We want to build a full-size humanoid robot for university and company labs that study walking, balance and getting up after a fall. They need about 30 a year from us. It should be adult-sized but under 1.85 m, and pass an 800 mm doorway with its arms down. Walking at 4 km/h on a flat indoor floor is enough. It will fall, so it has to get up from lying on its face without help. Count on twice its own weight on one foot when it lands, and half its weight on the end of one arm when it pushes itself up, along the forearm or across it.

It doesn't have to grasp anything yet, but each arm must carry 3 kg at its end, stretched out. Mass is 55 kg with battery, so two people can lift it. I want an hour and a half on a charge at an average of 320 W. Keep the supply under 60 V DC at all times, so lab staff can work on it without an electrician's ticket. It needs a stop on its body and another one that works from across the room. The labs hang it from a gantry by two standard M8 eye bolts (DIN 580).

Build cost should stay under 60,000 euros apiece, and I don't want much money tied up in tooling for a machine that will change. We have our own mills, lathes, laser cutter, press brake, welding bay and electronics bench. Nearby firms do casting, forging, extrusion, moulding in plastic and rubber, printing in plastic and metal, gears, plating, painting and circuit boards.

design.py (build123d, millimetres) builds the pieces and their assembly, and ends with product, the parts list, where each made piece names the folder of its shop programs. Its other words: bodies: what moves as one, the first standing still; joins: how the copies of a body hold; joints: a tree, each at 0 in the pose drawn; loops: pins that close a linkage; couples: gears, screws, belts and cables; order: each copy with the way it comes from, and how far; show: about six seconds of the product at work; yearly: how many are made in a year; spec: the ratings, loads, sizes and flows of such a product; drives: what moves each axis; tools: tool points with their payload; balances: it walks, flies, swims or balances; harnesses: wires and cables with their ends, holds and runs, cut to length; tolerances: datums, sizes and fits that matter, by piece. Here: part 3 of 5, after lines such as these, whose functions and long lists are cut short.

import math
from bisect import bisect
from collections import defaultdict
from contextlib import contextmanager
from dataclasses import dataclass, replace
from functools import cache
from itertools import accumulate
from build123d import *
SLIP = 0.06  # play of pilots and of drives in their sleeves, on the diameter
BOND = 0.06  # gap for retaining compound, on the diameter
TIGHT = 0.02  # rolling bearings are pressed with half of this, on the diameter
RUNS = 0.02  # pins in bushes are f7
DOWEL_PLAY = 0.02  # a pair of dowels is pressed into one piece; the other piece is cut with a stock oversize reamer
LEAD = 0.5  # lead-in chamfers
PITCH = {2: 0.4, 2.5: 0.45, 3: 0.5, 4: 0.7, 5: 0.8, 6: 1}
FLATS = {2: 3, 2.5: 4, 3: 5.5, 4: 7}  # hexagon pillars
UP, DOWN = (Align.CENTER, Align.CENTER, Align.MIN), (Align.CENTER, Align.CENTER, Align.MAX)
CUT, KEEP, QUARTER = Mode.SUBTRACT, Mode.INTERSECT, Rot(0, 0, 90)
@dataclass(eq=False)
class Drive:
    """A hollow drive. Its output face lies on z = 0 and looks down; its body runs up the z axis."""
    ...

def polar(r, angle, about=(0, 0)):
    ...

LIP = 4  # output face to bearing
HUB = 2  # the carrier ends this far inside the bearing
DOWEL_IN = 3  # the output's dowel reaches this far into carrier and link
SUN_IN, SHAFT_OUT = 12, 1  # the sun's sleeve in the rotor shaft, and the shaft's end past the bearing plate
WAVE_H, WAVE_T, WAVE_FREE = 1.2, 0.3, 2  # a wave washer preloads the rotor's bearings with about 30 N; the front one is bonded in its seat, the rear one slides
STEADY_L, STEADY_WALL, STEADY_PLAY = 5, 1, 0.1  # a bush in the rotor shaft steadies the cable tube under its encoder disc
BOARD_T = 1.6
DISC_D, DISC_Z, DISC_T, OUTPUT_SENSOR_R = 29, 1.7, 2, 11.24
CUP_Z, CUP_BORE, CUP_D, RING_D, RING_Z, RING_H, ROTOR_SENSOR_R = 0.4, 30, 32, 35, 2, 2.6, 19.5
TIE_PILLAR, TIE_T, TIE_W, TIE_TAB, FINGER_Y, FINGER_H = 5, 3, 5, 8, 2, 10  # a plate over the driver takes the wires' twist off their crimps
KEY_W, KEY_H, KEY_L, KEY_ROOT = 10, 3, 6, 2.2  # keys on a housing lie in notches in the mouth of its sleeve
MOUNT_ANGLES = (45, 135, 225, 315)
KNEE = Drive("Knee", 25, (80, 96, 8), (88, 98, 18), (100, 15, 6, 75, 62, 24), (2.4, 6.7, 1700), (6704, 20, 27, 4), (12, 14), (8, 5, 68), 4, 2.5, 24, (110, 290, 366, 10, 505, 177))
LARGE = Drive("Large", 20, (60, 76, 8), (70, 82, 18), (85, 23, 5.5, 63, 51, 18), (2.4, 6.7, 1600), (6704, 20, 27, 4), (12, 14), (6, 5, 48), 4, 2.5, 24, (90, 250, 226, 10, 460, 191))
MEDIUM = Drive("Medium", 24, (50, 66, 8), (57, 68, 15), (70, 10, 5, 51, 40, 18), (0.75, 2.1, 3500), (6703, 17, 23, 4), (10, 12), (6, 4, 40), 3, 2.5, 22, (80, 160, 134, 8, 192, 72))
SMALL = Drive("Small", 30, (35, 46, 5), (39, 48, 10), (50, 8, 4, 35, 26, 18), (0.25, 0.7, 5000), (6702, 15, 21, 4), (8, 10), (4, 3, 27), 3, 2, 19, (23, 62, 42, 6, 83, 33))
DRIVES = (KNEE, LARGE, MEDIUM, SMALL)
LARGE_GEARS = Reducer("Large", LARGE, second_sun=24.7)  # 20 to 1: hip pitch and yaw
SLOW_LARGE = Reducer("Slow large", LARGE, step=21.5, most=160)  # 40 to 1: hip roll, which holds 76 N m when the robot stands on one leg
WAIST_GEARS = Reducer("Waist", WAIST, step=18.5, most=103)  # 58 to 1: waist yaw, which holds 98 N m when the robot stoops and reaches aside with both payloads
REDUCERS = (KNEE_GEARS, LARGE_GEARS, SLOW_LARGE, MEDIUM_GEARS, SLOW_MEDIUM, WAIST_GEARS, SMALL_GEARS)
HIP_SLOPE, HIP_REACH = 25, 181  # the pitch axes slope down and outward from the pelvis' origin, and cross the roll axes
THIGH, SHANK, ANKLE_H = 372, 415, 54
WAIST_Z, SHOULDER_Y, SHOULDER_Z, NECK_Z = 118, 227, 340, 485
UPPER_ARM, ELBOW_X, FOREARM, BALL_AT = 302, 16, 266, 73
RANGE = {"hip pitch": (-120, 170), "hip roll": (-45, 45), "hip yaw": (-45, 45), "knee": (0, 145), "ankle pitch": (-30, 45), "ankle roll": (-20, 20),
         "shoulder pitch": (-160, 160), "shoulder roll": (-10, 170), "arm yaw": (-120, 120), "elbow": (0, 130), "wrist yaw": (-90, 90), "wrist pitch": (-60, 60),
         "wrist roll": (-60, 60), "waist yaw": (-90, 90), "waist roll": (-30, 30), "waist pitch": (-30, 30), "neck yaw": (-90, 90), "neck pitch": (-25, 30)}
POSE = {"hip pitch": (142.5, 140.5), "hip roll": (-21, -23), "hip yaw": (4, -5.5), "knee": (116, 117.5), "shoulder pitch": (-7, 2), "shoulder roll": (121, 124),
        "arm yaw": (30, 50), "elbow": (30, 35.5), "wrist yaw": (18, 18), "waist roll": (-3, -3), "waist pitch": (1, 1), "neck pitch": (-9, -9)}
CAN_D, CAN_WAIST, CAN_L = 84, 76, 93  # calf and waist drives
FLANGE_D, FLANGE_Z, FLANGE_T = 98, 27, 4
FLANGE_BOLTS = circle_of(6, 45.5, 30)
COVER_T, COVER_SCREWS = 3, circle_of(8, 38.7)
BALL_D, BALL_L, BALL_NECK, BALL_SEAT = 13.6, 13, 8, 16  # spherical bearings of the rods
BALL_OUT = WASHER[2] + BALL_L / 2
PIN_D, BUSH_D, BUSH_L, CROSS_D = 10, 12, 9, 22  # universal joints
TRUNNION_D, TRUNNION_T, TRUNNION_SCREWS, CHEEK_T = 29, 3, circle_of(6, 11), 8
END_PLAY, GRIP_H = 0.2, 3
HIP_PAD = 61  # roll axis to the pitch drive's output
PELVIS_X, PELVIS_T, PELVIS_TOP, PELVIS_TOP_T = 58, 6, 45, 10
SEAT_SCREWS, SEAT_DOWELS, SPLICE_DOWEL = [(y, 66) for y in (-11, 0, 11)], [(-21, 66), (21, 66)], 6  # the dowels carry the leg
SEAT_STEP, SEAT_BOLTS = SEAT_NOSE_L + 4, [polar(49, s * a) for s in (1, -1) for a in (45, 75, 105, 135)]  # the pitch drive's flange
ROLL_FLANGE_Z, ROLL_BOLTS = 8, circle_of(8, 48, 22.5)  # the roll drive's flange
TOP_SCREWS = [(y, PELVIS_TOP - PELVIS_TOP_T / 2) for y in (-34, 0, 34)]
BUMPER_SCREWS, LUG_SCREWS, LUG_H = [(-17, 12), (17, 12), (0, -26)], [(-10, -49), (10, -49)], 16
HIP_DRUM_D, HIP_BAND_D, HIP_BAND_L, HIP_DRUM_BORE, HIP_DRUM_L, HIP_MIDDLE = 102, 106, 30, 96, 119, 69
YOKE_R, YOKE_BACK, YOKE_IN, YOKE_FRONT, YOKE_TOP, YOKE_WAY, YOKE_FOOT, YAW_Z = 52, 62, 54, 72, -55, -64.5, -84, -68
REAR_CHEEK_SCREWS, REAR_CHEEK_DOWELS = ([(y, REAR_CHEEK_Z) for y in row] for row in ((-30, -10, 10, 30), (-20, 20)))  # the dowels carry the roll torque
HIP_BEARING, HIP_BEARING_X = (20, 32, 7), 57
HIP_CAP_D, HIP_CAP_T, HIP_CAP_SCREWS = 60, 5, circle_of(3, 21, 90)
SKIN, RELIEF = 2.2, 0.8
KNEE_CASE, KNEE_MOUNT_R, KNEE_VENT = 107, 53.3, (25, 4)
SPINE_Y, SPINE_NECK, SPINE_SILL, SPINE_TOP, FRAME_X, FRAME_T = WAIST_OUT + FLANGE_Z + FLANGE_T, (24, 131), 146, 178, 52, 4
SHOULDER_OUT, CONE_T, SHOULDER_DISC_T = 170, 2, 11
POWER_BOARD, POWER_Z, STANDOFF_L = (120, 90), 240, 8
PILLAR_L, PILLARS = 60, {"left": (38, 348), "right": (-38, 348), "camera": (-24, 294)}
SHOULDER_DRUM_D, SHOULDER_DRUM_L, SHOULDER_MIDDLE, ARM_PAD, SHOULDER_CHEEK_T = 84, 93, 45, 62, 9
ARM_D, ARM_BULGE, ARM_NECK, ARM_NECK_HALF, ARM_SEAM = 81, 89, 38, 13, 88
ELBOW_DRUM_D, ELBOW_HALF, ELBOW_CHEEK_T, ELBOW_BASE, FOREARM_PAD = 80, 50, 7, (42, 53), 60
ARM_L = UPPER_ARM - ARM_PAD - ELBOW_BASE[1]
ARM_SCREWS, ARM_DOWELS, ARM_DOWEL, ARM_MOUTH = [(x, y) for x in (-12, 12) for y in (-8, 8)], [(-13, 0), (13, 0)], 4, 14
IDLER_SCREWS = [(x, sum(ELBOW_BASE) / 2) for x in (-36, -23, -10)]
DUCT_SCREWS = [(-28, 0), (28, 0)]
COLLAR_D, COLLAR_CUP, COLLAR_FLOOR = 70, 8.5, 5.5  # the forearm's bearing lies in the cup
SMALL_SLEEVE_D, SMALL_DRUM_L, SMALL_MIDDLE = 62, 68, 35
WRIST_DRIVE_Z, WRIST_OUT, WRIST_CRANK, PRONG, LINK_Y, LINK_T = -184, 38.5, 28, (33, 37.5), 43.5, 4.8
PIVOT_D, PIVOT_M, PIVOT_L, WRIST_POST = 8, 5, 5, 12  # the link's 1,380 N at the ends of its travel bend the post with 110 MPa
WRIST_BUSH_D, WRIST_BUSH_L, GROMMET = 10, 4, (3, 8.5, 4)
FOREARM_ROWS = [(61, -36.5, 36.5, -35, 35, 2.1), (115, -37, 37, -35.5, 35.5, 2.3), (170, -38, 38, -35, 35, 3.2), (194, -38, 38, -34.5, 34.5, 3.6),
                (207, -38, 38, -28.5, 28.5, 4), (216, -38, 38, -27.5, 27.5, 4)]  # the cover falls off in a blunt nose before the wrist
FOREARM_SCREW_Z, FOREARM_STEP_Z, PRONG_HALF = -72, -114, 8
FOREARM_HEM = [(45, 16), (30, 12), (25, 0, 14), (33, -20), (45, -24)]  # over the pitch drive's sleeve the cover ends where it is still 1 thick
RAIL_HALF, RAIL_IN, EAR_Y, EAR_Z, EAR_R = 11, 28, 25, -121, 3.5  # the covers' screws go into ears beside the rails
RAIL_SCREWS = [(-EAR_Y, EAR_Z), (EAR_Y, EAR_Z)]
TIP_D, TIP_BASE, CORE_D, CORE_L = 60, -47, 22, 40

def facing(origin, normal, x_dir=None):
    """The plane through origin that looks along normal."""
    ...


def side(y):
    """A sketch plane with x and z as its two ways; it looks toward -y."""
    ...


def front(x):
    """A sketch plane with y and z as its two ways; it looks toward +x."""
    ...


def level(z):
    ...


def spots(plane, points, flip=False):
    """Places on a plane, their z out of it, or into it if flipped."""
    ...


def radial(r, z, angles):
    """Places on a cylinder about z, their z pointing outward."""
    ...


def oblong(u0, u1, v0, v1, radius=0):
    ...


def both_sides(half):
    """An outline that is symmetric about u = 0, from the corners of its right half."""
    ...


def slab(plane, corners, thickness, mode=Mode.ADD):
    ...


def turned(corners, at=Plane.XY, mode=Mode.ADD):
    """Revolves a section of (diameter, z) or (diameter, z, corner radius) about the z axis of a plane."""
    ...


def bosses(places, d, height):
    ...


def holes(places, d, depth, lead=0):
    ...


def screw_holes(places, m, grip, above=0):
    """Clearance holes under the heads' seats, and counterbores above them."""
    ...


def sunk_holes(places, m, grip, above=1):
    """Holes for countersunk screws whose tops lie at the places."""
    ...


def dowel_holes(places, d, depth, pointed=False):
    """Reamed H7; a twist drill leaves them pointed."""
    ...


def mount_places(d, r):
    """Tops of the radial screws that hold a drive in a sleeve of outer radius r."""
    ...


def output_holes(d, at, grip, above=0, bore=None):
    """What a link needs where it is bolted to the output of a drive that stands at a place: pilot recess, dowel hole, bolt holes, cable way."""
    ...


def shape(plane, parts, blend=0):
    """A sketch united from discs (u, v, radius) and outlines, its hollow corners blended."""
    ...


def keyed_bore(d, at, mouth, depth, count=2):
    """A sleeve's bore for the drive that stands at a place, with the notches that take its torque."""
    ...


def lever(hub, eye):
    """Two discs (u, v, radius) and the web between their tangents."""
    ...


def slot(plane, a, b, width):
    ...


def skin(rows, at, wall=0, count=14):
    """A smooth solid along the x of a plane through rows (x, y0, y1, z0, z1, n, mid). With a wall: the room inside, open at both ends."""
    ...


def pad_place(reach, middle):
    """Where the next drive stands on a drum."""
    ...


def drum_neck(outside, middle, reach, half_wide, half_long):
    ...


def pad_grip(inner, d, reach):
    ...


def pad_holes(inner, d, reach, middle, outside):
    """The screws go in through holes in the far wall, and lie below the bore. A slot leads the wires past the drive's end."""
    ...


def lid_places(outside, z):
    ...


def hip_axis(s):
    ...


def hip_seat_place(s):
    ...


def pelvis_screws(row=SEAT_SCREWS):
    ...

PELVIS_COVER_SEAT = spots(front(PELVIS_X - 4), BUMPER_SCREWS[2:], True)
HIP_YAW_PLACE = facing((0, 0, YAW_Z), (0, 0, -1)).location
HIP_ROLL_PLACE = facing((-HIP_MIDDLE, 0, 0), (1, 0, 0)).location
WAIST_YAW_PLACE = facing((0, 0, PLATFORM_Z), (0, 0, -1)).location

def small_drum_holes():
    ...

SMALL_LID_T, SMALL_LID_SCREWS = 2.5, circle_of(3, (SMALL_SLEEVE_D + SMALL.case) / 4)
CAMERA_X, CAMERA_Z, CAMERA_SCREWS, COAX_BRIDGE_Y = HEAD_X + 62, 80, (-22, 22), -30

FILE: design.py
@cache
def make_camera():
    with BuildPart() as camera:
        slab(Plane.XY, oblong(-45, 45, -12.5, 12.5, 12), 25)
        holes(spots(level(25), [(x, 0) for x in (-32, -12, 18, 33)]), 10, 1)
        holes(spots(Plane.XY, [(y, 0) for y in CAMERA_SCREWS], True), 3, 5)
    return camera.part


# ---------------------------------------------------------------- shoulder and upper arm
SHOULDER_REACH = SHOULDER_Y - SHOULDER_OUT
SHOULDER_ROLL_PLACE = facing((SHOULDER_MIDDLE, 0, -SHOULDER_REACH), (-1, 0, 0), (0, 0, 1)).location
CHEEK_PLATE_SCREWS = [(-12, -30), (-12, 30)]


@cache
def make_shoulder_cone():
    d = MEDIUM
    with BuildPart() as cone:
        turned([(d.pilot, -CONE_T), (79, -CONE_T), (96, 16), (96, 22), (93, 22), (93, 16.6), (77.4, 0), (d.pilot, 0)])
        screw_holes(spots(Plane.XY, [*d.bolt_places, d.dowel]), d.bolts[1], CONE_T)
    return cone.part


@cache
def make_shoulder_bracket():
    """An angle from the pitch drive's output to the roll drive's, drawn on the pitch drive."""
    face, out = -CONE_T - SHOULDER_DISC_T, SHOULDER_MIDDLE + SHOULDER_CHEEK_T
    with BuildPart() as bracket:
        extrude(shape(level(face), [(0, 0, 38), oblong(0, out, -22, 22)], 6.5), SHOULDER_DISC_T)
        extrude(shape(front(SHOULDER_MIDDLE), [(0, -SHOULDER_REACH, 41), oblong(-22, 22, -SHOULDER_REACH, face)], 6.5), SHOULDER_CHEEK_T)
        screw_holes(spots(level(face + 4.5), MEDIUM.bolt_places, True), 4, SHOULDER_DISC_T, 4.5)
        holes([Pos()], 14, -face)
        dowel_holes([Pos(*MEDIUM.dowel, -CONE_T)], MEDIUM.bolts[1], DOWEL_IN + 1)
        output_holes(MEDIUM, SHOULDER_ROLL_PLACE, 4.5, 4.5, 18)
        holes([SHOULDER_ROLL_PLACE * p for p in spots(Plane.XY, CHEEK_PLATE_SCREWS)], 3, SHOULDER_CHEEK_T)
        extrude(slot(level(face), (0, 0), (28, 0), 8.5), 8, mode=CUT)  # wire way: along the disc, through the corner, up the cheek
        extrude(slot(level(-CONE_T), (28, 0), (out + 5, 0), 8.5), -22, mode=CUT)
        extrude(slot(front(out), (0, -SHOULDER_REACH), (0, -20), 8.5), -2 * GRIP_H, mode=CUT)
    return bracket.part


@cache
def make_cheek_plate():
    with BuildPart() as plate:
        extrude(shape(Plane.XY, [(0, 0, 40), oblong(0, SHOULDER_REACH - CONE_T, -21, 21, 3)], 6), 2)
        screw_holes(spots(level(2), CHEEK_PLATE_SCREWS), 3, 2)
    return plate.part


def cap_screw_places():
    return radial(SHOULDER_DRUM_D / 2 - 0.4, SHOULDER_DRUM_L - 5, (45, 315))


@cache
def make_shoulder_drum():
    back = ARM_PAD - 10
    with BuildPart() as drum:
        bosses([Pos(0, 0, 1)], SHOULDER_DRUM_D, SHOULDER_DRUM_L - 1)
        drum_neck(SHOULDER_DRUM_D, SHOULDER_MIDDLE, back, 26.5, 30)
        for y in (35, -25):  # a pocket on each side leaves two ribs
            slab(side(y), oblong(-back - 10, -35, SHOULDER_MIDDLE - 25, SHOULDER_MIDDLE + 25, 4.5), 10, CUT)
        keyed_bore(MEDIUM, QUARTER, 1, SHOULDER_DRUM_L)
        pad_holes(MEDIUM, MEDIUM, back, SHOULDER_MIDDLE, SHOULDER_DRUM_D)
        sunk_holes(mount_places(MEDIUM, SHOULDER_DRUM_D / 2) + cap_screw_places(), 3, 6, 2)  # two countersinks run out in the neck
    return drum.part


@cache
def make_arm_collar():
    """The black ring between the shoulder drum and the yaw drive's output."""
    d = MEDIUM
    with BuildPart() as collar:
        turned([(d.pilot, 0), (d.case + 3, 0), (d.case + 3, 13), (ARM_D + 2, 13), (ARM_D + 2, -8), (ARM_D - 2, -10), (d.pilot - SLIP, -10), (d.pilot - SLIP, -12), (18, -12), (18, -2.5), (d.pilot, -2.5)])
        screw_holes(spots(Plane.XY, d.bolt_places), d.bolts[1], 10)
        dowel_holes(spots(level(-10), [d.dowel], True), d.bolts[1], 10)
    return collar.part


@cache
def make_shoulder_cap():
    """Closes the drum; its angled arm reaches down to the collar."""
    r = SHOULDER_DRUM_D / 2
    with BuildPart() as cap:
        turned([(0, 6), (58, 6), (62, 1), (MEDIUM.case - 4, 1), (MEDIUM.case - 4, -2.5), (MEDIUM.case - 0.4, -2.5), (MEDIUM.case - 0.4, 0), (2 * r - 2, 0), (2 * r - 2, 3, 1.5), (66, 3), (62, 8, 2), (0, 8)])
        slab(side(13), [(-26, 8), (-r - 9, 8, 5), (-r - 9, -17), (-r - 1, -17), (-r - 1, 1), (-31, 1), (-26, 6)], 26)
        for place in cap_screw_places():
            seat = Pos(0, 0, -SHOULDER_DRUM_L) * place * Pos(0, 0, MEDIUM.case / 2 - r - 0.2)
            with Locations(seat * Pos(-1.5, 0, 0)):
                Box(11, 9, 6, align=DOWN)
            holes([seat], 4, 6)
    return cap.part


def arm_scoops(half, start):
    for s in (1, -1):
        slab(front(-50), [(s * 50, start), (s * half, start + 38, 35), (s * half, ARM_L + 1), (s * 50, ARM_L + 1)], 100, CUT)


def arm_cover_seats():
    return radial(ARM_NECK / 2 + 1.8, 159, (25, -25, 155, -155))


ARM_SEAM_SEATS = radial(ARM_D / 2 + 0.4, ARM_SEAM + 4.5, (0, 180))


@cache
def make_upper_arm():
    """A sleeve round the yaw drive that tapers to a flat neck."""
    d, wall = MEDIUM, ARM_D - 3.5
    with BuildPart() as arm:
        turned([(d.case, ARM_MOUTH), (ARM_D, ARM_MOUTH), (ARM_D, ARM_SEAM), (wall, ARM_SEAM), (wall, 96), (ARM_NECK, 130), (ARM_NECK, ARM_L),
                (16, ARM_L), (16, 124), (36, 124), (d.case, 94)])
        keyed_bore(d, Pos(), ARM_MOUTH, KEY_L)
        for s in (1, -1):
            slab(front(-50), oblong(s * ARM_NECK_HALF, s * 40, 134, ARM_L + 20, 6.5), 100, CUT)
        slab(level(ARM_L), oblong(-4.5, 4.5, -20, 20), -12, CUT)
        sunk_holes(mount_places(d, ARM_D / 2), d.mount, 5)
        holes(spots(level(ARM_L), ARM_SCREWS), 4, 13)
        dowel_holes(spots(level(ARM_L), ARM_DOWELS), ARM_DOWEL, 7)
        holes(arm_cover_seats() + ARM_SEAM_SEATS, 2.5, 9)
    return arm.part


@cache
def make_arm_cover():
    """Slides over the neck: it swells below the sleeve, and is scooped on both sides."""
    wall, neck = ARM_D - 3, ARM_NECK + 0.4
    with BuildPart() as cover:
        turned([(0, ARM_SEAM), (ARM_D + 1, ARM_SEAM), (ARM_D + 4, ARM_SEAM + 6), (ARM_BULGE + 1, 122, 30), (neck + 6, 158, 30), (neck + 4, ARM_L), (0, ARM_L)])
        arm_scoops(ARM_NECK_HALF + 2.2, 116)
        turned([(0, ARM_SEAM), (wall, ARM_SEAM), (wall, 118), (52, 134), (neck, 141), (0, 141)], mode=CUT)
        with BuildSketch(level(ARM_L)):
            Circle(neck / 2)
            Rectangle(neck, 2 * ARM_NECK_HALF + 0.4, mode=KEEP)
        extrude(amount=-60, mode=CUT)
        slab(level(ARM_L), oblong(-4.5, 4.5, -20, 20), -12, CUT)
        for s in (1, -1):  # scallops at the seam
            slab(side(40), [(s * (ARM_D / 2 - 0.3), ARM_SEAM), (s * (ARM_D / 2 + 6), ARM_SEAM + 28), (s * 50, ARM_SEAM)], 80, CUT)
        screw_holes(arm_cover_seats(), 2.5, 3, 20)
        sunk_holes(ARM_SEAM_SEATS, 2.5, 3)
        holes(radial(ARM_BULGE / 2, ARM_SEAM + 14, (0, 180)), 2.5, 7)  # breathers
    return cover.part


# ---------------------------------------------------------------- elbow
def elbow_place(s):
    return facing((0, s * ELBOW_HALF, 0), (0, -s, 0)).location


def elbow_base():
    back = -ELBOW_DRUM_D / 2 - 4
    return [(back, ELBOW_BASE[0]), (-5, ELBOW_BASE[0]), (5, ELBOW_BASE[1]), (back, ELBOW_BASE[1], 4)]


def elbow_cheek(plane):
    r = ELBOW_DRUM_D / 2 - 1
    return shape(plane, [(0, 0, r), [polar(r, 200), polar(r, 41), *elbow_base()[2:], (elbow_base()[0][0], 10)]])


@cache
def make_elbow_yoke(s):
    if s < 0:
        return mirror(make_elbow_yoke(1), Plane.XZ)
    with BuildPart() as yoke:
        extrude(elbow_cheek(side(ELBOW_HALF + ELBOW_CHEEK_T)), ELBOW_CHEEK_T)
        back, under = elbow_base()[0]
        slab(side(ELBOW_HALF), [(back, 22), (back + 4, 22), (back + 4, under, 10.5), *elbow_base()[1:]], 2 * ELBOW_HALF + 1)  # with an apron behind the drum
        output_holes(MEDIUM, elbow_place(1), 4, 3, 18)
        screw_holes(spots(level(ELBOW_BASE[0] + 4.5), [(x - ELBOW_X, y) for x, y in ARM_SCREWS], True), 4, 7, 6)
        dowel_holes(spots(level(ELBOW_BASE[1]), [(x - ELBOW_X, y) for x, y in ARM_DOWELS]), ARM_DOWEL + DOWEL_PLAY, 5, pointed=True)
        holes(spots(side(-ELBOW_HALF - 1), IDLER_SCREWS), 4, 13)
        holes(spots(side(ELBOW_HALF), DUCT_SCREWS), 3, ELBOW_CHEEK_T)
    return yoke.part


@cache
def make_elbow_cheek(s):
    if s < 0:
        return mirror(make_elbow_cheek(1), Plane.XZ)
    face = side(-ELBOW_HALF - 1 - ELBOW_CHEEK_T)
    with BuildPart() as cheek:
        extrude(elbow_cheek(face), -ELBOW_CHEEK_T)
        holes(spots(side(-ELBOW_HALF - 1), [(0, 0)], True), LARGE.ball[2] - TIGHT / 2, LARGE.ball[3], 0.3)
        holes([face.location], LARGE.ball[2] - 2, ELBOW_CHEEK_T)
        screw_holes(spots(face.offset(-4), IDLER_SCREWS), 4, 3, 4)
    return cheek.part


@cache
def make_elbow_duct(s):
    """Leads the wires from the arm's neck round the yoke to the elbow's axis."""
    if s < 0:
        return mirror(make_elbow_duct(1), Plane.XZ)
    y, z = ELBOW_HALF + ELBOW_CHEEK_T, ELBOW_BASE[1]
    with BuildPart() as duct:
        turned([(0, 0), (66, 0), (66, 3), (54, 9, 3), (0, 9)], facing((0, y, 0), (0, 1, 0)))
        slab(side(y + 9), [(-11, 0), (11, 0), (11 - ELBOW_X, z - 8), (11 - ELBOW_X, z), (-11 - ELBOW_X, z), (-11 - ELBOW_X, z - 8)], 9)
        slab(front(-ELBOW_X - 11), [(ARM_NECK_HALF + 2.5, z + 0.1), (y, z + 0.1), (y, z), (y + 9, z), (y + 9, z + 16, 5), (ARM_NECK_HALF + 2.5, z + 16)], 22)
        holes([facing((0, y, 0), (0, -1, 0)).location], 48, 2)
        holes([facing((0, y, 0), (0, -1, 0)).location], 30, 7.5)
        slab(side(y + 7.5), [(-8, 0), (8, 0), (8 - ELBOW_X, z - 8), (8 - ELBOW_X, z), (-8 - ELBOW_X, z), (-8 - ELBOW_X, z - 8)], 7.5, CUT)
        slab(front(-ELBOW_X - 8), [(0, z - 1), (y + 7.5, z - 1), (y + 7.5, z + 14, 4), (0, z + 14)], 16, CUT)
        screw_holes(spots(side(y + 2), DUCT_SCREWS, True), 3, 2, 8)
    return duct.part


ELBOW_DRUM_L = 2 * ELBOW_HALF - 3


@cache
def make_elbow_drum():
    reach = FOREARM_PAD - COLLAR_CUP - COLLAR_FLOOR
    with BuildPart() as drum:
        bosses([Pos(0, 0, 1)], ELBOW_DRUM_D, ELBOW_DRUM_L - 1)
        drum_neck(ELBOW_DRUM_D, ELBOW_HALF + 2, reach, 18, 21)
        keyed_bore(MEDIUM, QUARTER, 1, ELBOW_DRUM_L)
        pad_holes(MEDIUM, SMALL, reach, ELBOW_HALF, ELBOW_DRUM_D)
        sunk_holes(mount_places(MEDIUM, ELBOW_DRUM_D / 2) + lid_places(ELBOW_DRUM_D, ELBOW_DRUM_L), 3, 4)
    return drum.part


@cache
def make_elbow_cap():
    """Turns with the drum, outside the yoke's cheek; its angled arm ends at the forearm."""
    with BuildPart() as cap:
        turned([(0, 0), (66, 0), (66, 2), (56, 7, 3), (0, 7)])
        slab(side(10), [(-20, 0), (-20, 7), (-55, 7, 4), (-55, -23), (-46, -23), (-46, 0, 3)], 20)
        screw_holes(spots(level(3), [(-5, 0), (5, 0)]), 3, 3, 4)
    return cap.part


@cache
def make_forearm_collar():
    """Saddles the elbow drum, and carries the wrist's yaw drive and the forearm's bearing."""
    d, seat, under = SMALL, MEDIUM.bearing[1] + BOND / 2, -COLLAR_CUP - COLLAR_FLOOR
    with BuildPart() as collar:
        turned([(d.pilot, -COLLAR_CUP), (seat, -COLLAR_CUP), (seat, -0.3), (seat + 0.6, 0), (COLLAR_D - 1, 0), (COLLAR_D, -LEAD), (COLLAR_D, -31.5), (COLLAR_D - 4, -31.5), (COLLAR_D - 4, under), (d.pilot, under)])
        holes([facing((50, 0, -FOREARM_PAD), (1, 0, 0)).location], ELBOW_DRUM_D + 1, 100)
        screw_holes(spots(level(-COLLAR_CUP), d.bolt_places), d.bolts[1], COLLAR_FLOOR)
        dowel_holes([Pos(*d.dowel, -COLLAR_CUP)], d.bolts[1], COLLAR_FLOOR)
        holes(radial(COLLAR_D / 2, -4, (0, 90, 180, 270)), 3.5, 3)  # ports for the bearing's retaining compound
    return collar.part


# ---------------------------------------------------------------- forearm and wrist
WRIST_YAW_PLACE = facing((0, 0, -FOREARM_PAD), (0, 0, -1)).location
WRIST_PITCH_PLACE = facing((0, WRIST_OUT, WRIST_DRIVE_Z), (0, -1, 0)).location
WRIST_ROLL_PLACE = facing((-SMALL_MIDDLE, 0, 0), (1, 0, 0)).location


def wrist_outlet(s):
    return Pos(0, -22, WRIST_DRIVE_Z) * Rot(0, 150 * s, 0) * Pos(0, 0, SMALL.case / 2)

@cache
def make_forearm_frame():
    """Two rails join the sleeves of the yaw and the pitch drive, and run on as the wrist's fork."""
    r, z = SMALL_SLEEVE_D / 2, WRIST_DRIVE_Z
    with BuildPart() as frame:
        extrude(shape(Plane.XZ, [(0, z, r), (0, -FOREARM, PRONG_HALF), oblong(-PRONG_HALF, PRONG_HALF, -FOREARM, z), oblong(-RAIL_HALF, RAIL_HALF, z, -90)], 6.5), PRONG[1], both=True)
        slab(front(-40), both_sides([(PRONG[0], -80), (PRONG[0], z + 46, 10), (PRONG[1], z + 36, 10), (PRONG[1], -280), (PRONG[0], -280), (PRONG[0], z - r, 5.5)]), 80, KEEP)
        rail = [(RAIL_IN, -90, 5.5), (RAIL_IN, EAR_Z + EAR_R + 2, 5.5), (EAR_Y - EAR_R, EAR_Z + EAR_R - 1, 2), (EAR_Y - EAR_R, EAR_Z - EAR_R + 1, 2), (RAIL_IN, EAR_Z - EAR_R - 2, 5.5)]
        slab(front(-40), [*rail, (RAIL_IN, z + r, 5.5), (8, z + r), (8, z + 22, 5.5), (-RAIL_IN, z + 22, 5.5), *((-y, *rest) for y, *rest in rail[::-1])], 80, CUT)
        extrude(shape(level(-FOREARM_PAD - 2), [(0, 0, r), both_sides([(RAIL_HALF, -PRONG[0]), polar(r, -50), polar(r, 50), (RAIL_HALF, PRONG[0])])]), -28)
        keyed_bore(SMALL, WRIST_YAW_PLACE, 2, 40)
        keyed_bore(SMALL, WRIST_PITCH_PLACE, 1, 2 * PRONG[1] - 3)
        for place in (WRIST_YAW_PLACE, WRIST_PITCH_PLACE):
            sunk_holes([place * p for p in mount_places(SMALL, r)], SMALL.mount, 5)
        for s in (1, -1):
            holes(spots(front(s * r), [(0, FOREARM_SCREW_Z)], s < 0), 3, 5)
            holes([Rot(0, 0, 90 - 90 * s) * p for p in sleeve_screws(r)], 2.5, 5)
        holes(spots(front(RAIL_HALF), RAIL_SCREWS), 2.5, 2 * RAIL_HALF)
        holes([wrist_outlet(s) * Pos(0, 0, 7) for s in (1, -1)], GROMMET[1] + 0.1, 9)  # the roll drive's wires leave by the front one
        holes(spots(side(-PRONG[1]), [(0, -FOREARM)]), WRIST_BUSH_D, 2 * PRONG[1])
    return frame.part


def sleeve_screws(r):
    return [Pos(0, y, WRIST_DRIVE_Z) * Rot(0, 57, 0) * Pos(0, 0, r) for y in (-28, 28)]


def forearm_cover_seats():
    """One screw under the collar, and two along each edge."""
    r = SMALL_SLEEVE_D / 2
    return spots(front(r + 2.8), [(0, FOREARM_SCREW_Z)]), spots(front(RAIL_HALF + 2), RAIL_SCREWS) + sleeve_screws(r + 2.3)


@cache
def make_forearm_cover():
    along = Plane((0, 0, 0), x_dir=(0, 0, -1), z_dir=(1, 0, 0))
    top, edges = forearm_cover_seats()
    with BuildPart() as room:
        add(skin(FOREARM_ROWS, along, 1.8, 20))
        holes([p * Pos(0, 0, 7.2) for p in top], 10, 10)
        holes([p * Pos(0, 0, 28) for p in edges], 8.5, 30)
    with BuildPart() as cover:
        add(skin(FOREARM_ROWS, along, -RELIEF, 20))
        split(bisect_by=level(FOREARM_STEP_Z), keep=Keep.BOTTOM)  # the lower half stands a step proud
        add(skin(FOREARM_ROWS, along, count=20))
        slab(side(WRIST_OUT - 0.4), [(0.2, -50), (45, -50), (45, WRIST_DRIVE_Z - 10), (24, WRIST_DRIVE_Z - 32.5), (0.2, WRIST_DRIVE_Z - 32.5)], 2 * WRIST_OUT - 0.8, KEEP)  # flat where the crank passes
        add(room.part, mode=CUT)
        for y in (50, -20):
            extrude(shape(side(y), [(0, WRIST_DRIVE_Z, SMALL_SLEEVE_D / 2 + 0.5), oblong(-14, 14, -FOREARM, WRIST_DRIVE_Z + 47)]), 30, mode=CUT)
        for s in (1, -1):
            slab(front(20), [(s * y, WRIST_DRIVE_Z + z, *r) for y, z, *r in FOREARM_HEM], 25, CUT)
        screw_holes(top, 3, 3, 8)
        screw_holes(edges, 2.5, 3, 28)
    return cover.part


@cache
def make_wrist_crank():
    with BuildPart() as crank:
        extrude(shape(level(WRIST_OUT - LINK_Y), lever((0, 0, 19), (WRIST_CRANK, 0, 7))), LINK_Y - WRIST_OUT)
        output_holes(SMALL, Pos(), 1.9, 3.1)
        holes([Pos(WRIST_CRANK, 0, 0)], PIVOT_M, 6)
    return crank.part


@cache
def make_wrist_link():
    length = FOREARM + WRIST_DRIVE_Z
    with BuildPart() as link:
        extrude(shape(Plane.XY, [(0, 0, 7.5), (length, 0, 7.5), oblong(0, length, -3.5, 3.5)], 8), LINK_T)
        holes(spots(level(LINK_T), [(0, 0), (length, 0)]), WRIST_BUSH_D, LINK_T)
    return link.part


@cache
def make_pivot_screw():
    with BuildPart() as screw:
        turned([(0, -5), (PIVOT_M, -5), (PIVOT_M, 0), (PIVOT_D - RUNS, 0), (PIVOT_D - RUNS, PIVOT_L), (12, PIVOT_L), (12, PIVOT_L + 2.5), (0, PIVOT_L + 2.5)])
        with BuildSketch(level(PIVOT_L + 2.5)):
            RegularPolygon(2, 6, major_radius=False)
        extrude(amount=-3, mode=CUT)
    return screw.part


@cache
def make_wrist_gimbal():
    """The roll drive's drum: a ridge on each side takes a pivot screw, and a post takes the link."""
    half = PRONG[0] - END_PLAY
    with BuildPart() as gimbal:
        bosses([Pos(0, 0, 1)], SMALL_SLEEVE_D, SMALL_DRUM_L - 1)
        extrude(shape(level(1), [(0, 0, SMALL_SLEEVE_D / 2), both_sides([polar(SMALL_SLEEVE_D / 2, -36), (half, -10.2), (half, 10.2), polar(SMALL_SLEEVE_D / 2, 36)])]), SMALL_MIDDLE + 6)
        post = facing((half, 0, SMALL_MIDDLE - WRIST_CRANK), (1, 0, 0)).location
        bosses([post], WRIST_POST, LINK_Y - half)
        holes([post * Pos(0, 0, LINK_Y - half)], PIVOT_M, 8)
        small_drum_holes()
        holes(radial(half, SMALL_MIDDLE, (0, 180)), PIVOT_M, 9)
    return gimbal.part


@cache
def make_wrist_bracket():
    face = -SMALL_MIDDLE - 6
    with BuildPart() as bracket:
        slab(front(face), both_sides([(19, 19, 10), (19, -24, 20), (14, TIP_BASE)]), 6)
        extrude(shape(level(TIP_BASE), [(0, 0, 14), oblong(face, 0, -14, 14)]), 5)
        output_holes(SMALL, WRIST_ROLL_PLACE, 3, 3, 17)
        dowel_holes([WRIST_ROLL_PLACE * Rot(0, 0, turn) * Pos(*SMALL.dowel) for turn in (0, 180)], SMALL.bolts[1], 6)
        sunk_holes([Pos(0, 0, TIP_BASE + 5)], 6, 5)
    return bracket.part


@cache
def make_tip_core():
    with BuildPart() as core:
        turned([(6, 0), (CORE_D, 0), (CORE_D, 2 - CORE_L), (CORE_D - 4, -CORE_L), (0, -CORE_L), (0, -16), (6, -16)])
    return core.part


@cache
def make_ball_tip():
    flat = BALL_AT + TIP_BASE
    with BuildPart() as tip:
        Sphere(TIP_D / 2)
        split(bisect_by=level(flat), keep=Keep.BOTTOM)
        holes([Pos(0, 0, flat)], CORE_D + 0.1, CORE_L)
    return tip.part


# ---------------------------------------------------------------- the parts list, and the order of assembly
pieces, places, bodies = {}, defaultdict(list), {"pelvis": []}
joins, joints, couples, drives, loops, harnesses = [], [], [], [], [], []
order = []
benches = [order]


def made(name, material, finish, folder=None):
    pieces[name] = {"folder": (folder or name).lower().replace(" ", "_"), "material": material, "finish": finish}


def bought(name, what, material, finish, grams, threads=()):
    pieces[name] = {"bought": what, "material": material, "finish": finish, "grams": grams, **({"threads": threads} if threads else {})}


def point(at, p=(0, 0, 0)):
    return [round(v, 4) for v in (at * Pos(*p)).position]


def way(at, v=(0, 0, 1)):
    return [round(c, 7) for c in ((at * Pos(*v)).position - at.position).normalized()]


def tapped(mouths, m, depth):
    return [{"male": False, "d": m, "pitch": PITCH[m], "from": point(p), "to": point(p, (0, 0, -depth))} for p in mouths]


def bought_pillar(name, m, length, stud):
    threads = [{"male": True, "d": m, "pitch": PITCH[m], "from": [0, 0, 0], "to": [0, 0, -stud]}, *tapped([Pos(0, 0, length)], m, min(6, length - 1.5))]
    bought(name, f"hexagon pillar M{m} x {length}, male and female, stud {stud} long", "brass", "brass", round(0.0065 * FLATS[m] ** 2 * length, 1), threads)


def copy_of(name, body, at):
    places[name].append(at)
    bodies.setdefault(body, []).append(f"{name}-{len(places[name])}")
    return bodies[body][-1]


def put(copies, at=None, come=(0, 0, 1), travel=40, before=None):
    """One step: the copies come from that side of a place. before: a move that brings them there."""
    move = {"path": [[travel * c for c in way(at, come)], before]} if before else {"from": way(at, come), "travel": travel}
    benches[-1].append({"put": copies, **(move if any("put" in step for step in benches[-1]) else {})})


def fit(name, body, at, come=(0, 0, 1), travel=40, **held):
    """Places a copy, puts it in, and joins it to others by press, glue or solder."""
    copy = copy_of(name, body, at)
    put([copy], at, come, travel)
    joins.extend([copy, other, how] for how, other in held.items())
    return copy


def screws(m, length, body, seats, sunk=False, deep=1, before=None):
    name = f"{'Sunk' if sunk else 'Cap'} screw M{m}x{length}"
    pieces[name] = {"bought": f"{'ISO10642' if sunk else 'ISO4762'} M{m}x{length}", "finish": "blackened steel"}
    rows = defaultdict(list)
    for seat in seats:
        rows[tuple(round(c, 3) for c in way(seat))].append(seat)
    for row in rows.values():
        put([copy_of(name, body, seat) for seat in row], row[0], travel=length + deep, before=before)
    return bodies[body][-1]


def dowels(d, length, body, bottoms, base):
    """Pressed into a copy, down to these places."""
    name = f"Dowel {d}x{length:g}"
    pieces[name] = {"bought": f"ISO2338 {d}x{length}"}
    for bottom in bottoms:
        fit(name, body, bottom, travel=length + 8, press=base)


def roll_pin(name, body, at, inner, s):
    """Slid through the lugs of a universal joint, and locked by a set screw."""
    fit(name, body, at * facing((0, 0, 0), (s, 0, 0)).location, travel=2 * (inner + CHEEK_T) + 5)
    fit("Set screw M4x5", body, at * Pos(s * (inner + CHEEK_T / 2), 0, (PIN_D - 1) / 2 + 5), travel=8)


@contextmanager
def aside(name):
    """What is fitted in this block is built on the bench, and put in later as one."""
    benches.append([])
    yield "@" + name
    steps = benches.pop()
    order.append({"group": name, "steps": steps})


def hinge(name, on, moves, at, axis=(0, 0, 1), span=None):
    joints.append({"name": name, "type": "hinge", "on": on, "moves": moves, "at": point(at), "axis": way(at, axis), **({"range": span} if span else {})})


def bearing(name, at, outer_body, inner_body, come=(0, 0, 1), travel=90):
    rings = [copy_of(f"{name} outer ring", outer_body, at), copy_of(f"{name} inner ring", inner_body, at)]
    put(rings, at, come, travel)
    return rings


AL6061, AL7075 = "aluminium 6061-T6", "aluminium 7075-T6"
SATIN, BLACK, SLATE, PEARL = "#c9cacc anodised aluminium", "#151516 anodised aluminium", "#47484b anodised aluminium", "#d2d3d4 paint"
for d in DRIVES:
    motor = f"frameless brushless motor kit {d.motor[0]} x {d.motor[1]} with pin leads, 48 V, {d.rating[0]} N m, {d.rating[1]} N m peak"
    roller = "slim crossed roller bearing {} x {} x {}".format(*d.bearing)
    ball = "thin section ball bearing {}, {} x {} x {}".format(*d.ball)
    for part, share in (("outer", 0.6), ("inner", 0.4)):
        bought(f"{d.name} output bearing {part} ring", roller, "bearing steel", "ground steel", share * d.grams[0])
        bought(f"Bearing {d.ball[0]} {part} ring", ball, "bearing steel", "ground steel", share * d.ball[1] / 4)
    bought(f"{d.name} lip seal", f"rotary lip seal {d.head} x {d.nose} x 2.2", "rubber NBR", "black rubber", 1)
    bought(f"{d.name} stator", motor, "laminated silicon steel and copper", "copper", d.grams[4])
    bought(f"{d.name} rotor", motor, "steel ring with neodymium magnets", "nickel", d.grams[5])
    bought(f"Output magnet {d.tube[1]}", f"axial nonius encoder disc {DISC_D}, 32 and 31 pole pairs, bore {d.tube[1]}", "steel with a rubber ferrite face", "dark grey plastic", 6)
    bought(f"Liner {d.tube[1]}", f"cable grommet, flanged and rounded, for a hole of {d.tube[1]}", "PA6", "black plastic", 0.3)
    for part in ("output flange", "rotor shaft"):
        made(f"{d.name} {part}", AL7075, "aluminium")
    made(f"{d.name} bearing plate", AL7075, SATIN)
    made(f"Magnet cup {d.ball[1]}", "free-cutting steel 11SMnPb30", "zinc steel")
    made(f"{d.name} cable tube", AL6061, SLATE)
    made(f"{d.name} tie plate", "PA12", "grey plastic")
    bought(f"Tube bush {d.tube[1]}", f"dry polymer plain bush for high speed, {d.tube[1]} x {d.tube[1] + 2 * STEADY_WALL} x {STEADY_L}, 4 m/s", "PEEK with PTFE and graphite", "black plastic", 0.3)
    bought(f"Wave washer {d.ball[2]}", f"wave washer for a bearing seat of {d.ball[2]}, three waves, {WAVE_FREE} free, 30 N at {WAVE_H}", "spring steel", "blackened steel", 0.2)
    pieces[f"Wave washer {d.ball[2]}"]["flexible"] = True
    bought_pillar(f"Standoff M{d.small}", d.small, TIE_PILLAR, 6)
    made(f"{d.name} driver", "FR4", "green plastic" if d in (KNEE, LARGE) else "black plastic")
made("Elbow driver", "FR4", "black plastic")
made("Wrist output flange", AL7075, "aluminium")
made("Waist cable tube", AL6061, SLATE)
bought("Rotor magnet", f"radial encoder ring magnet {CUP_D} x {RING_D}, 10 pole pairs like the motors", "bonded neodymium", "dark grey plastic", 2.4)
for g in REDUCERS:
    d = g.size
    reducer = f"hollow planetary reducer {d.gear[1]}, {'stepped planets and output ring' if g.step else 'two stages'}, {g.ratio} to 1, {g.peak:.0f} N m peak"
    bought(f"{g.name} ring gear", reducer, "steel", "steel", d.grams[1], tapped(radial(d.gear[1] / 2, d.z_mount, MOUNT_ANGLES), d.mount, (d.gear[1] - d.gear[0]) / 2 - 0.4))
    bought(f"{g.name} planet carrier", reducer, "steel", "steel", d.grams[2], tapped(spots(level(LIP + HUB), d.bolt_places, True), d.bolts[1], d.bearing[2]))
    bought(f"{g.name} sun gear", reducer, "steel", "steel", d.grams[3])
KEYED = ("Large housing", "Medium housing", "Arm housing", "Small housing", "Wrist housing")
HELD_ELSEWHERE = ("waist crank", "shoulder pitch", "wrist crank", "wrist roll")  # these drives need no tie plate


@dataclass
class Built:
    """A drive as it leaves the bench."""
    size: Drive
    at: Location
    flange: Location
    case: str
    out: str
    group: str
    housing: str
    driver: str
    ties: str


def build_drive(g, joint, case, out, at, turned_at, shell=None, serves=None, spacer=0, output=None):
    """Builds the drive of a joint aside. Its housing stands at one place on the body case, its flange at another on the body out. spacer: what lies between flange and link."""
    d, gears, motor = g.size, g.name, at * Pos(0, 0, g.size.wider)
    n, spin, deep, ahead, shell = d.name, joint + " rotor", d.z_board + 40, (0, 0, -1), shell or f"{d.name} housing"
    with aside(joint + " drive") as group:
        housing = fit(shell, case, at)
        outer, inner = bearing(f"{n} output bearing", at * Pos(0, 0, LIP), case, out, travel=deep)
        fit(f"{n} lip seal", case, at, ahead, 15, press=housing)  # rim and lip are oversize as sold, and drawn as fitted
        carrier = fit(f"{gears} planet carrier", out, turned_at, travel=deep, press=inner)
        flange = fit(output or f"{n} output flange", out, turned_at, ahead, 15, press=inner)
        dowels(d.bolts[1], LIP + HUB + 2 * DOWEL_IN + spacer, out, [turned_at * p for p in spots(level(LIP + HUB + DOWEL_IN), [d.dowel], True)], carrier)
        # A press fit would let go in the warm housing. Outer ring and ring gear are bonded, and cured at 80 C while the gear presses the ring on its shoulder.
        ring = fit(f"{gears} ring gear", case, at, travel=deep, glue=housing)
        joins.append([outer, housing, "glue"])
        if shell not in KEYED:  # those get these screws through their sleeve
            screws(d.mount, 2 * d.mount, case, [at * p for p in mount_places(d, KNEE_MOUNT_R if d is KNEE else d.case / 2)], sunk=True)
        stator = fit(f"{n} stator", case, motor, travel=deep, glue=housing)
        with aside(spin) as rotor_group:
            shaft = fit(f"{n} rotor shaft", spin, motor)
            fore = bearing(f"Bearing {d.ball[0]}", at * Pos(0, 0, d.z_front), case, spin, ahead, 20)
            aft = bearing(f"Bearing {d.ball[0]}", at * Pos(0, 0, d.z_rear), case, spin, travel=20)
            joins.extend([inside, shaft, "press"] for _, inside in (fore, aft))  # by their inner rings, with the bare shaft on the anvil
            sun = fit(f"{gears} sun gear", spin, at, ahead, 20, glue=shaft)
            rotor = fit(f"{n} rotor", spin, motor, glue=shaft)
            fit(f"Tube bush {d.tube[1]}", spin, at * Pos(0, 0, d.z_plate + SHAFT_OUT - STEADY_L), travel=10, press=shaft)
        put([rotor_group], at, travel=deep)
        joins.append([fore[0], ring, "glue"])  # a medium retaining compound, which lets the rotor be drawn again
        fit(f"Wave washer {d.ball[2]}", case, at * Pos(0, 0, d.z_rear + d.ball[3]))
        fit(f"{n} bearing plate", case, motor, travel=60, glue=housing)
        tube = fit(f"{gears if d.wider else n} cable tube", out, at, travel=deep, glue=flange)  # the bush centres it while it cures
        cup = fit(f"Magnet cup {d.ball[1]}", spin, at * Pos(0, 0, d.z_plate), travel=50, glue=shaft)
        fit("Rotor magnet", spin, at * Pos(0, 0, d.z_plate + RING_Z), travel=50, glue=cup)
        fit(f"Output magnet {d.tube[1]}", out, at * Pos(0, 0, d.z_plate + DISC_Z), travel=50, glue=tube)
        driver = fit(f"{'Elbow' if 'elbow' in joint else n} driver", case, at * Pos(0, 0, d.z_board), solder=stator)
        fit(f"Liner {d.tube[1]}", case, at * Pos(0, 0, d.z_board), glue=driver)
        seats, ties = on(at, spots(level(d.z_board + BOARD_T), d.board_places)), None
        if not joint.endswith(HELD_ELSEWHERE):
            put([copy_of(f"Standoff M{d.small}", case, seat) for seat in seats[:2]], at, travel=10)
            ties = fit(f"{n} tie plate", case, at * Pos(0, 0, d.z_ties))
            seats[:2] = [seat * Pos(0, 0, TIE_PILLAR + TIE_T) for seat in seats[:2]]
        screws(d.small, 6, case, seats)
    axis = next(j for j in joints if j["name"] == joint)
    sense = round(Vector(axis["axis"]).dot(Vector(way(at)))) * (1 if axis["on"] == case else -1)
    hinge(spin, case, spin, at)
    couples.append({"follows": spin, "drive": joint, "ratio": sense * g.ratio, "between": [sun, carrier], "unit": True})
    drives.append({"joint": joint, "by": [stator, rotor], "rated": g.rated, "peak": g.peak, "speed": round(6 * d.rating[2] / g.ratio), "brake": False, **(serves or {})})
    return Built(d, at, turned_at, case, out, group, housing, driver, ties)


def bolt_output(drive, grip):
    """The link's screws pass through the flange into the carrier, and so clamp the bearing's inner ring."""
    d = drive.size
    length = max(n for n in (10, 12, 14, 16, 18, 20, 22, 25, 30, 35, 40) if n <= grip + d.z_gear + 2)
    return screws(d.bolts[1], length, drive.out, [drive.flange * p for p in spots(level(-grip), d.bolt_places, True)])


def bolt_case(drive, sleeve, deep=1):
    """Radial screws through a sleeve of that diameter and the housing into the ring gear."""
    d = drive.size
    length = max(n for n in (6, 8, 10, 12, 14, 16, 18, 20) if n <= (sleeve - d.gear[0]) / 2 - 1.2)
    return screws(d.mount, length, drive.case, [drive.at * p for p in mount_places(d, sleeve / 2)], sunk=True, deep=deep)


for name in ("Hip seat", "Pelvis plate", "Pelvis top", "Left hip yoke", "Right hip yoke", "Hip cheek", "Left thigh frame", "Right thigh frame", "Shank", "Ankle crank", "Waist crank", "Ankle cross", "Waist cross",
             "Ankle block", "Foot plate", "Waist platform", "Left elbow yoke", "Right elbow yoke", "Left elbow cheek", "Right elbow cheek", "Forearm frame",
             "Wrist crank", "Wrist link", "Wrist bracket", "Rod pivot"):
    made(name, AL7075, SATIN)
for name in ("Knee housing", "Large housing", "Hip pitch housing", "Lifting bar", "Motor can", "Slotted cover", "Crank guard", "Pelvis bumper", "Hoist lug", "Hip cap", "Thigh socket", "Knee drum", "Knee cover",
             "Shoulder cone", "Upper arm", "Forearm collar", "Tip core"):
    made(name, AL6061, SATIN)
for name in ("Medium housing", "Arm housing", "Hip roll housing", "Small housing", "Wrist housing", "Flanged housing", "Waist housing", "Hip drum", "Hip lid", "Spine plate", "Shoulder seat", "Neck seat", "Neck drum", "Shoulder bracket", "Cheek plate",
             "Shoulder drum", "Arm collar", "Small lid", "Front plate", "Back plate"):
    made(name, AL6061, BLACK)
for name in ("Head bracket", "Wrist gimbal"):
    made(name, AL7075, BLACK)
for name in ("Elbow drum", "Elbow lid"):
    made(name, AL6061, SLATE)
for name in ("Long rod", "Short rod"):
    made(name, "alloy steel 42CrMo4", "#7c7b79 nickel")
made("Waist rod", AL7075, "#7c7b79 anodised aluminium")
for name in ("Left thigh cover", "Right thigh cover", "Pelvis cover", "Chest shell", "Back shell", "Head ring", "Shoulder cap", "Arm cover", "Left elbow duct", "Right elbow duct", "Elbow cap", "Forearm cover"):
    made(name, "PA12", PEARL)
for name in ("Hip strip", "Head floor", "Head crown"):
    made(name, "PA12", "#151516 paint")
for name in ("Trunnion", "Ankle pin", "Waist pin"):
    made(name, "stainless steel 303", "stainless steel")
made("Cable grip", "rubber NR", "black rubber")
made("Sole", "rubber NR", "black rubber")
made("Tread", "rubber NR", "#c8c8c8 rubber")
made("Ball tip", "rubber NR", "#38383a rubber")
made("Power board", "FR4", "green plastic")
for part in ("outer", "inner"):
    pieces[f"Bearing 6804 {part} ring"] = {"bought": "BEARING 6804"}
pieces["Insert"] = {"bought": "INSERT M3x4"}
pieces["Set screw M4x5"] = {"bought": "ISO4026 M4x5", "finish": "blackened steel"}
bought("Rod washer", "hardened and ground washer 6 x 12 x 1.5", "steel", "steel", 1)
bought("Rod bearing race", "lined spherical plain bearing 6 x 16, wide-angle ball", "bearing steel", "steel", 2.5)
bought("Rod bearing ball", "lined spherical plain bearing 6 x 16, wide-angle ball", "bearing steel", "chrome", 8)
bought("Cross bush", "PTFE-lined flanged bronze bush 10 x 12 x 9, flange 18 x 1", "bronze", "bronze", 3.4)
bought("Wrist bush", "PTFE-lined bronze bush 8 x 10 x 4", "bronze", "bronze", 0.9)
bought("Wrist grommet", "slit strain relief bush 3 x 8.5 x 4", "rubber NBR", "black rubber", 0.3)
bought("Lid grommet", "slit cable grommet, bore 3, for a hole of 10 in a wall of 1.5", "rubber NBR", "black rubber", 0.5)
bought("Pivot screw", f"low head shoulder screw {PIVOT_D} x {PIVOT_L}, M{PIVOT_M}", "steel", "steel", 4.6, [{"male": True, "d": PIVOT_M, "pitch": PITCH[PIVOT_M], "from": [0, 0, 0], "to": [0, 0, -5]}])
bought_pillar("Standoff", 3, STANDOFF_L, FRAME_T)
bought_pillar("Tie pillar", 4, PILLAR_L, FRAME_T)
bought("Battery", "lithium-ion battery pack 14S2P, 51.8 V 9.5 Ah, with protection board, thermistor, power key and a charge port that is dead without the charger", "lithium cells in a PC-ABS case", "dark grey plastic", 2300)
bought("Computer", "motion computer 12 V 25 W, 8 GB, 64 GB, five CAN ports, wireless", "aluminium", "black paint", 350)
bought("Inertial unit", "six-axis inertial sensor 5 V", "aluminium", "#b03020 paint", 20)
bought("Fan", "cooling fan 50 mm, 12 V 1.2 W", "PBT", "black plastic", 16)
bought("Camera", "stereo depth camera 2 W, power and data over coax", "aluminium", "black paint", 75, tapped(spots(Plane.XY, [(y, 0) for y in CAMERA_SCREWS], True), 3, 5))
STOP = "latching mushroom stop switch 22 mm, 2 NC, 60 V 2 A"
bought("Stop button", STOP, "PA6", "#a01818 plastic", 45, [{"male": True, "d": 22, "pitch": 1.5, "from": [0, 0, 0], "to": [0, 0, -14]}])
bought("Stop button nut", "ring nut M22 x 1.5", "PA6", "grey plastic", 2, [{"male": False, "d": 22, "pitch": 1.5, "from": [0, 0, 0], "to": [0, 0, 6]}])
bought("Stop receiver", "receiver of a wireless emergency stop, 12 V 0.6 W, two relay contacts 60 V that open on a stop or a lost link", "ABS", "dark grey plastic", 35)
CHARGE = "GX20 charging inlet, mounted from behind the panel, two flats, 2 pins, 250 V, 10 A"
bought("Charge socket", CHARGE, "zinc alloy, nickel plated", "nickel", 19, [{"male": True, "d": 20, "pitch": 1, "from": [0, 0, 0], "to": [0, 0, 13]}])
bought("Charge socket nut", "hexagon panel nut M20 x 1", "brass, nickel plated", "nickel", 2.4, [{"male": False, "d": 20, "pitch": 1, "from": [0, 0, 0], "to": [0, 0, 2]}])
bought("Charge cap", "fluted screw-on dust cap M20 x 1", "PA6", "black plastic", 4, [{"male": False, "d": 20, "pitch": 1, "from": [0, 0, 0], "to": [0, 0, 7.5]}])
bought("Brake resistor", "aluminium-clad wirewound resistor with leads, 4.7 ohm, 1,250 J in a pulse", "aluminium", "#c9a24a anodised aluminium", 32)

# ---------------------------------------------------------------- the pose
SIDES = {"left": 1, "right": -1}
X, Y, Z = (1, 0, 0), (0, 1, 0), (0, 0, 1)
BACK, BELOW = (-1, 0, 0), (0, 0, -1)


def swing(axis, angle):
    return Location((0, 0, 0), tuple(axis), angle)


def posed(kind, s):
    return POSE.get(kind, (0, 0))[s < 0]


def leg_chain(s):
    return [("hip pitch", "hip", Pos(hip_axis(s) * HIP_REACH), hip_axis(s) * s), ("hip roll", "yoke", Pos(), (s, 0, 0)), ("hip yaw", "thigh", Pos(), (0, 0, s)), ("knee", "shank", Pos(0, 0, -THIGH), Y)]


def ankle_of(pelvis, s):
    for kind, _, offset, axis in leg_chain(s):
        pelvis = pelvis * offset * swing(axis, posed(kind, s))
    return (pelvis * Pos(0, 0, -SHANK)).position


def pelvis_place():
    span = ankle_of(Rot(0, 90, 0), 1) - ankle_of(Rot(0, 90, 0), -1)
    lying = Rot(-math.degrees(math.atan2(span.Z, span.Y)), 0, 0) * Rot(0, 90, 0)
    return Pos(0, 0, ANKLE_H - ankle_of(lying, 1).Z) * lying


frames, angles = {"pelvis": pelvis_place()}, {}


def axes(on, prefix, s, chain):
    """A row of driven hinges, each (kind, body, offset, axis) or with its angle too."""
    for kind, body, offset, axis, *given in chain:
        name, body, at = prefix + kind, prefix + body, frames[on] * offset
        angles[name] = given[0] if given else posed(kind, s)
        hinge(name, on, body, at, tuple(axis), [round(end - angles[name], 1) for end in RANGE[kind]])
        frames[body], on = at * swing(axis, angles[name]), body


axes("pelvis", "", 1, [("waist yaw", "platform", Pos(0, 0, WAIST_Z), Z), ("waist roll", "waist cross", Pos(), X), ("waist pitch", "torso", Pos(), Y),
                       ("neck yaw", "neck", Pos(0, 0, NECK_Z), Z), ("neck pitch", "head", Pos(), Y)])
for word, s in SIDES.items():
    axes("pelvis", word + " ", s, leg_chain(s))
    ux, uy, uz = way(frames[f"{word} shank"].inverse())
    axes(f"{word} shank", word + " ", s, [("ankle pitch", "ankle cross", Pos(0, 0, -SHANK), Y, math.degrees(math.atan2(ux, uz))), ("ankle roll", "foot", Pos(), X, -math.degrees(math.asin(uy)))])
    axes("torso", word + " ", s, [("shoulder pitch", "shoulder", Pos(0, s * SHOULDER_Y, SHOULDER_Z), Y), ("shoulder roll", "shoulder drum", Pos(), (s, 0, 0)), ("arm yaw", "upper arm", Pos(), (0, 0, s)),
                                  ("elbow", "elbow drum", Pos(ELBOW_X, 0, -UPPER_ARM), (0, -1, 0)), ("wrist yaw", "forearm", Pos(), (0, 0, s)),
                                  ("wrist pitch", "gimbal", Pos(0, 0, -FOREARM), Y), ("wrist roll", "hand", Pos(), (s, 0, 0))])


# ---------------------------------------------------------------- sub-assemblies
def on(at, local_places):
    return [at * p for p in local_places]


def bolt_flange(drive):
    screws(3, 10, drive.case, on(drive.at, spots(level(FLANGE_Z + drive.size.wider / 2), FLANGE_BOLTS, True)))


def bushed_cross(name, cross_body, long, wide):
    at = frames[cross_body]
    with aside(cross_body) as group:
        cross = fit(f"{name} cross", cross_body, at)
        for normal, reach in ((X, long), (BACK, long), (Y, wide), ((0, -1, 0), wide)):
            fit("Cross bush", cross_body, at * facing(Vector(normal) * (reach - BUSH_L), normal).location, travel=15, press=cross)
    return group


def trunnions(body, at, wide):
    for s in (1, -1):
        seat = at * facing((0, s * (wide + CHEEK_T), 0), (0, s, 0)).location
        fit("Trunnion", body, seat, travel=22)
        screws(2.5, 8, body, on(seat, spots(level(1), TRUNNION_SCREWS)))


def crank_drive(gears, name, case, at, radius, pin_z, rest, target, length, serves):
    """A can drive with its crank, which is turned until the rod reaches the target point."""
    miss = lambda a: math.dist(point(at, (*polar(radius, a), pin_z)), target) - length
    for _ in range(8):
        rest -= miss(rest) * 0.2 / (miss(rest + 0.1) - miss(rest - 0.1))
    hinge(name, case, name, at)
    return build_drive(gears, name, case, name, at, at * Rot(0, 0, rest), "Motor can", serves)


def push_rod(piece, crank, upper, lower, lower_body, ahead, side_in):
    """A rod between two ball places, whose z points to the screws' heads."""
    body, up = crank.out.replace("crank", "rod"), (upper.position - lower.position).normalized()
    across = Vector(ahead).cross(up).normalized()
    at = Plane(upper.position, x_dir=up.cross(across), z_dir=across).location
    with aside(body) as group:
        rod = fit(piece, body, at)
        for ball, owner in ((upper, crank.out), (lower, lower_body)):
            race = copy_of("Rod bearing race", body, Pos(ball.position - upper.position) * at)
            put([race, copy_of("Rod bearing ball", owner, ball)], at, travel=20)
            joins.append([race, rod, "press"])
    level_with_both = Vector(way(upper)).cross(Vector(way(lower))).normalized()
    come = tuple(level_with_both * math.copysign(1, side_in * level_with_both.dot(Vector(ahead))))
    put([group], Pos(), come, 60)
    for ball, owner in ((upper, crank.out), (lower, lower_body)):
        put([copy_of("Rod washer", owner, ball * Pos(0, 0, -BALL_OUT))], Pos(), come, 60)
    screws(6, 22, crank.out, [upper * Pos(0, 0, BALL_L / 2)])
    screws(6, 25, lower_body, [lower * Pos(0, 0, BALL_L / 2)])
    joints.append({"name": body, "type": "ball", "on": crank.out, "moves": body, "at": point(upper), "axis": way(at, Y)})
    loops.append({"type": "ball", "between": [body, lower_body], "at": point(lower), "axis": way(lower)})


def close_can(drive):
    at = drive.at * Pos(0, 0, CAN_L)
    fit("Slotted cover", drive.case, at, travel=10)
    screws(2, 6, drive.case, on(at, spots(level(1), COVER_SCREWS)))


def close_drum(piece, drive, at, outside, length):
    lid = fit(piece, drive.case, at * Pos(0, 0, length), travel=12)
    screws(3, 8, drive.case, on(at, lid_places(outside, length)), sunk=True)
    return lid


def close_small_drum(drive, at):
    with aside(drive.case + " lid") as group:
        fit("Small lid", drive.case, at * Pos(0, 0, SMALL_DRUM_L))
        grommet = fit("Lid grommet", drive.case, at * Pos(0, 0, SMALL_DRUM_L), travel=8)
    put([group], at, travel=10)
    grips[drive.case] = {"by": grommet, "at": point(at, (0, 0, SMALL_DRUM_L + 6)), "along": way(at), "after": group}
    screws(2, 6, drive.case, on(at, spots(level(SMALL_DRUM_L + SMALL_LID_T), SMALL_LID_SCREWS)), deep=20)


def cable_grip(name, body, base, at, foot, up, along):
    """Bonded to a copy at the point foot; the wires run along through it."""
    place = at * Plane(Vector(foot) + Vector(up) * GRIP_H, x_dir=Vector(up).cross(Vector(along)), z_dir=along).location
    grips[name] = {"by": fit("Cable grip", body, place, Y, 15, glue=base), "at": point(place), "along": way(place)}


def pair(gears, first, second, share):
    """Two medium drives that move two axes together; share is the axis' torque over one drive's."""
    torque = [round(share * t, 1) for t in (gears.rated, gears.peak)]  # for one axis at a time, in the middle of its range
    return {"joint": first, "with": second, "rated": torque[0], "peak": torque[1]}


built, marks, grips = {}, {}, {}


def pin_hip_seats(wall, words):
    bottoms = on(wall, spots(level(PELVIS_T - 16), pelvis_screws(SEAT_DOWELS)))
    for word, two in zip(words, (bottoms[:2], bottoms[2:])):
        dowels(SPLICE_DOWEL, 16, "pelvis", two, marks[f"{word} hip seat"])


def pelvis():
    at = frames["pelvis"]
    fit("Pelvis top", "pelvis", at * Pos(0, 0, PELVIS_TOP))
    yaw = built["waist yaw"] = build_drive(WAIST_GEARS, "waist yaw", "pelvis", "platform", at * Pos(0, 0, WAIST_Z) * WAIST_YAW_PLACE, frames["platform"] * WAIST_YAW_PLACE, "Waist housing")
    put([yaw.group], at, Z, 50)
    bolt_flange(yaw)
    walls = [at * facing((s * PELVIS_X, 0, 0), (s, 0, 0), (0, s, 0)).location for s in (1, -1)]
    fit("Pelvis plate", "pelvis", walls[0])
    screws(5, 16, "pelvis", on(walls[0], spots(level(PELVIS_T), TOP_SCREWS)))
    fit("Pelvis cover", "pelvis", at, BACK, 125)
    screws(4, 10, "pelvis", on(at, PELVIS_COVER_SEAT), deep=110)
    for word, s in SIDES.items():
        seat = at * hip_seat_place(s)
        drive = built[f"{word} hip pitch"] = build_drive(LARGE_GEARS, f"{word} hip pitch", "pelvis", f"{word} hip", seat, hip_drum_place(word) * pad_place(HIP_PAD, HIP_MIDDLE), "Hip pitch housing")
        with aside(f"{word} hip seat") as group:
            marks[f"{word} hip seat"] = fit("Hip seat", "pelvis", seat)
            put([drive.group], seat, Z, 90)
            screws(4, 12, "pelvis", on(seat, spots(level(SEAT_STEP + FLANGE_T), SEAT_BOLTS)), deep=40)
        put([group], seat, BELOW, 60)
    pin_hip_seats(walls[0], ("left", "right"))
    marks["pelvis open"] = screws(5, 12, "pelvis", on(walls[0], spots(level(3), pelvis_screws())))
    return walls[1]


def close_pelvis(wall):
    fit("Pelvis plate", "pelvis", wall)
    pin_hip_seats(wall, ("right", "left"))
    screws(5, 12, "pelvis", on(wall, spots(level(3), pelvis_screws())))
    screws(5, 16, "pelvis", on(wall, spots(level(PELVIS_T), TOP_SCREWS)))
    for name, seats in (("Pelvis bumper", BUMPER_SCREWS), ("Hoist lug", LUG_SCREWS)):
        fit(name, "pelvis", wall * Pos(0, 0, PELVIS_T))
        screws(4, 16, "pelvis", on(wall, spots(level(PELVIS_T + 10), seats)))


def hip_drum_place(word):
    return frames[f"{word} hip"] * facing((-HIP_MIDDLE, 0, 0), X, tuple(hip_axis(SIDES[word]))).location


def hip(word):
    body, yoke, drum = f"{word} hip", f"{word} yoke", hip_drum_place(word)
    at = frames[yoke]
    shell = fit("Hip drum", body, drum, X)
    bolt_output(built[f"{word} hip pitch"], pad_grip(LARGE, LARGE, HIP_PAD))
    fit("Hip strip", body, drum, X, glue=shell)  # double-sided tape, which peels off for service
    roll = built[f"{word} hip roll"] = build_drive(SLOW_LARGE, f"{word} hip roll", body, yoke, drum * QUARTER, at * HIP_ROLL_PLACE, "Hip roll housing")
    put([roll.group], drum, BELOW, 90)
    marks[f"{word} hip open"] = screws(4, 12, body, on(drum, spots(level(5), ROLL_BOLTS, True)))
    lid = close_drum("Hip lid", roll, drum, HIP_DRUM_D, HIP_DRUM_L)
    yaw = built[f"{word} hip yaw"] = build_drive(LARGE_GEARS, f"{word} hip yaw", f"{word} thigh", yoke, frames[f"{word} thigh"] * HIP_YAW_PLACE * Rot(0, 0, -90 * SIDES[word]), at * HIP_YAW_PLACE)
    with aside(yoke) as group:
        fork = fit(f"{word.title()} hip yoke", yoke, at)
        cable_grip(yoke, yoke, fork, at, (28, 0, YOKE_WAY), Z, BACK)
        put([yaw.group], at, BELOW)
        bolt_output(yaw, 7)
    put([group], at, X, 140)
    outer, inner = bearing("Bearing 6804", at * front(HIP_BEARING_X).location, yoke, body, travel=20)
    joins.extend([[outer, fork, "press"], [inner, lid, "press"]])
    dowels(SPLICE_DOWEL, 24, yoke, on(at, spots(front(12 - YOKE_BACK), REAR_CHEEK_DOWELS, True)), fork)
    fit("Hip cheek", yoke, roll.flange, BELOW)
    bolt_output(roll, 4)
    marks[f"{word} yoke open"] = screws(5, 22, yoke, on(roll.flange, spots(level(-4), REAR_CHEEK_SCREWS, True)))
    cap = at * front(YOKE_FRONT).location
    fit("Hip cap", yoke, cap)
    screws(3, 8, yoke, on(cap, spots(level(2), HIP_CAP_SCREWS)))
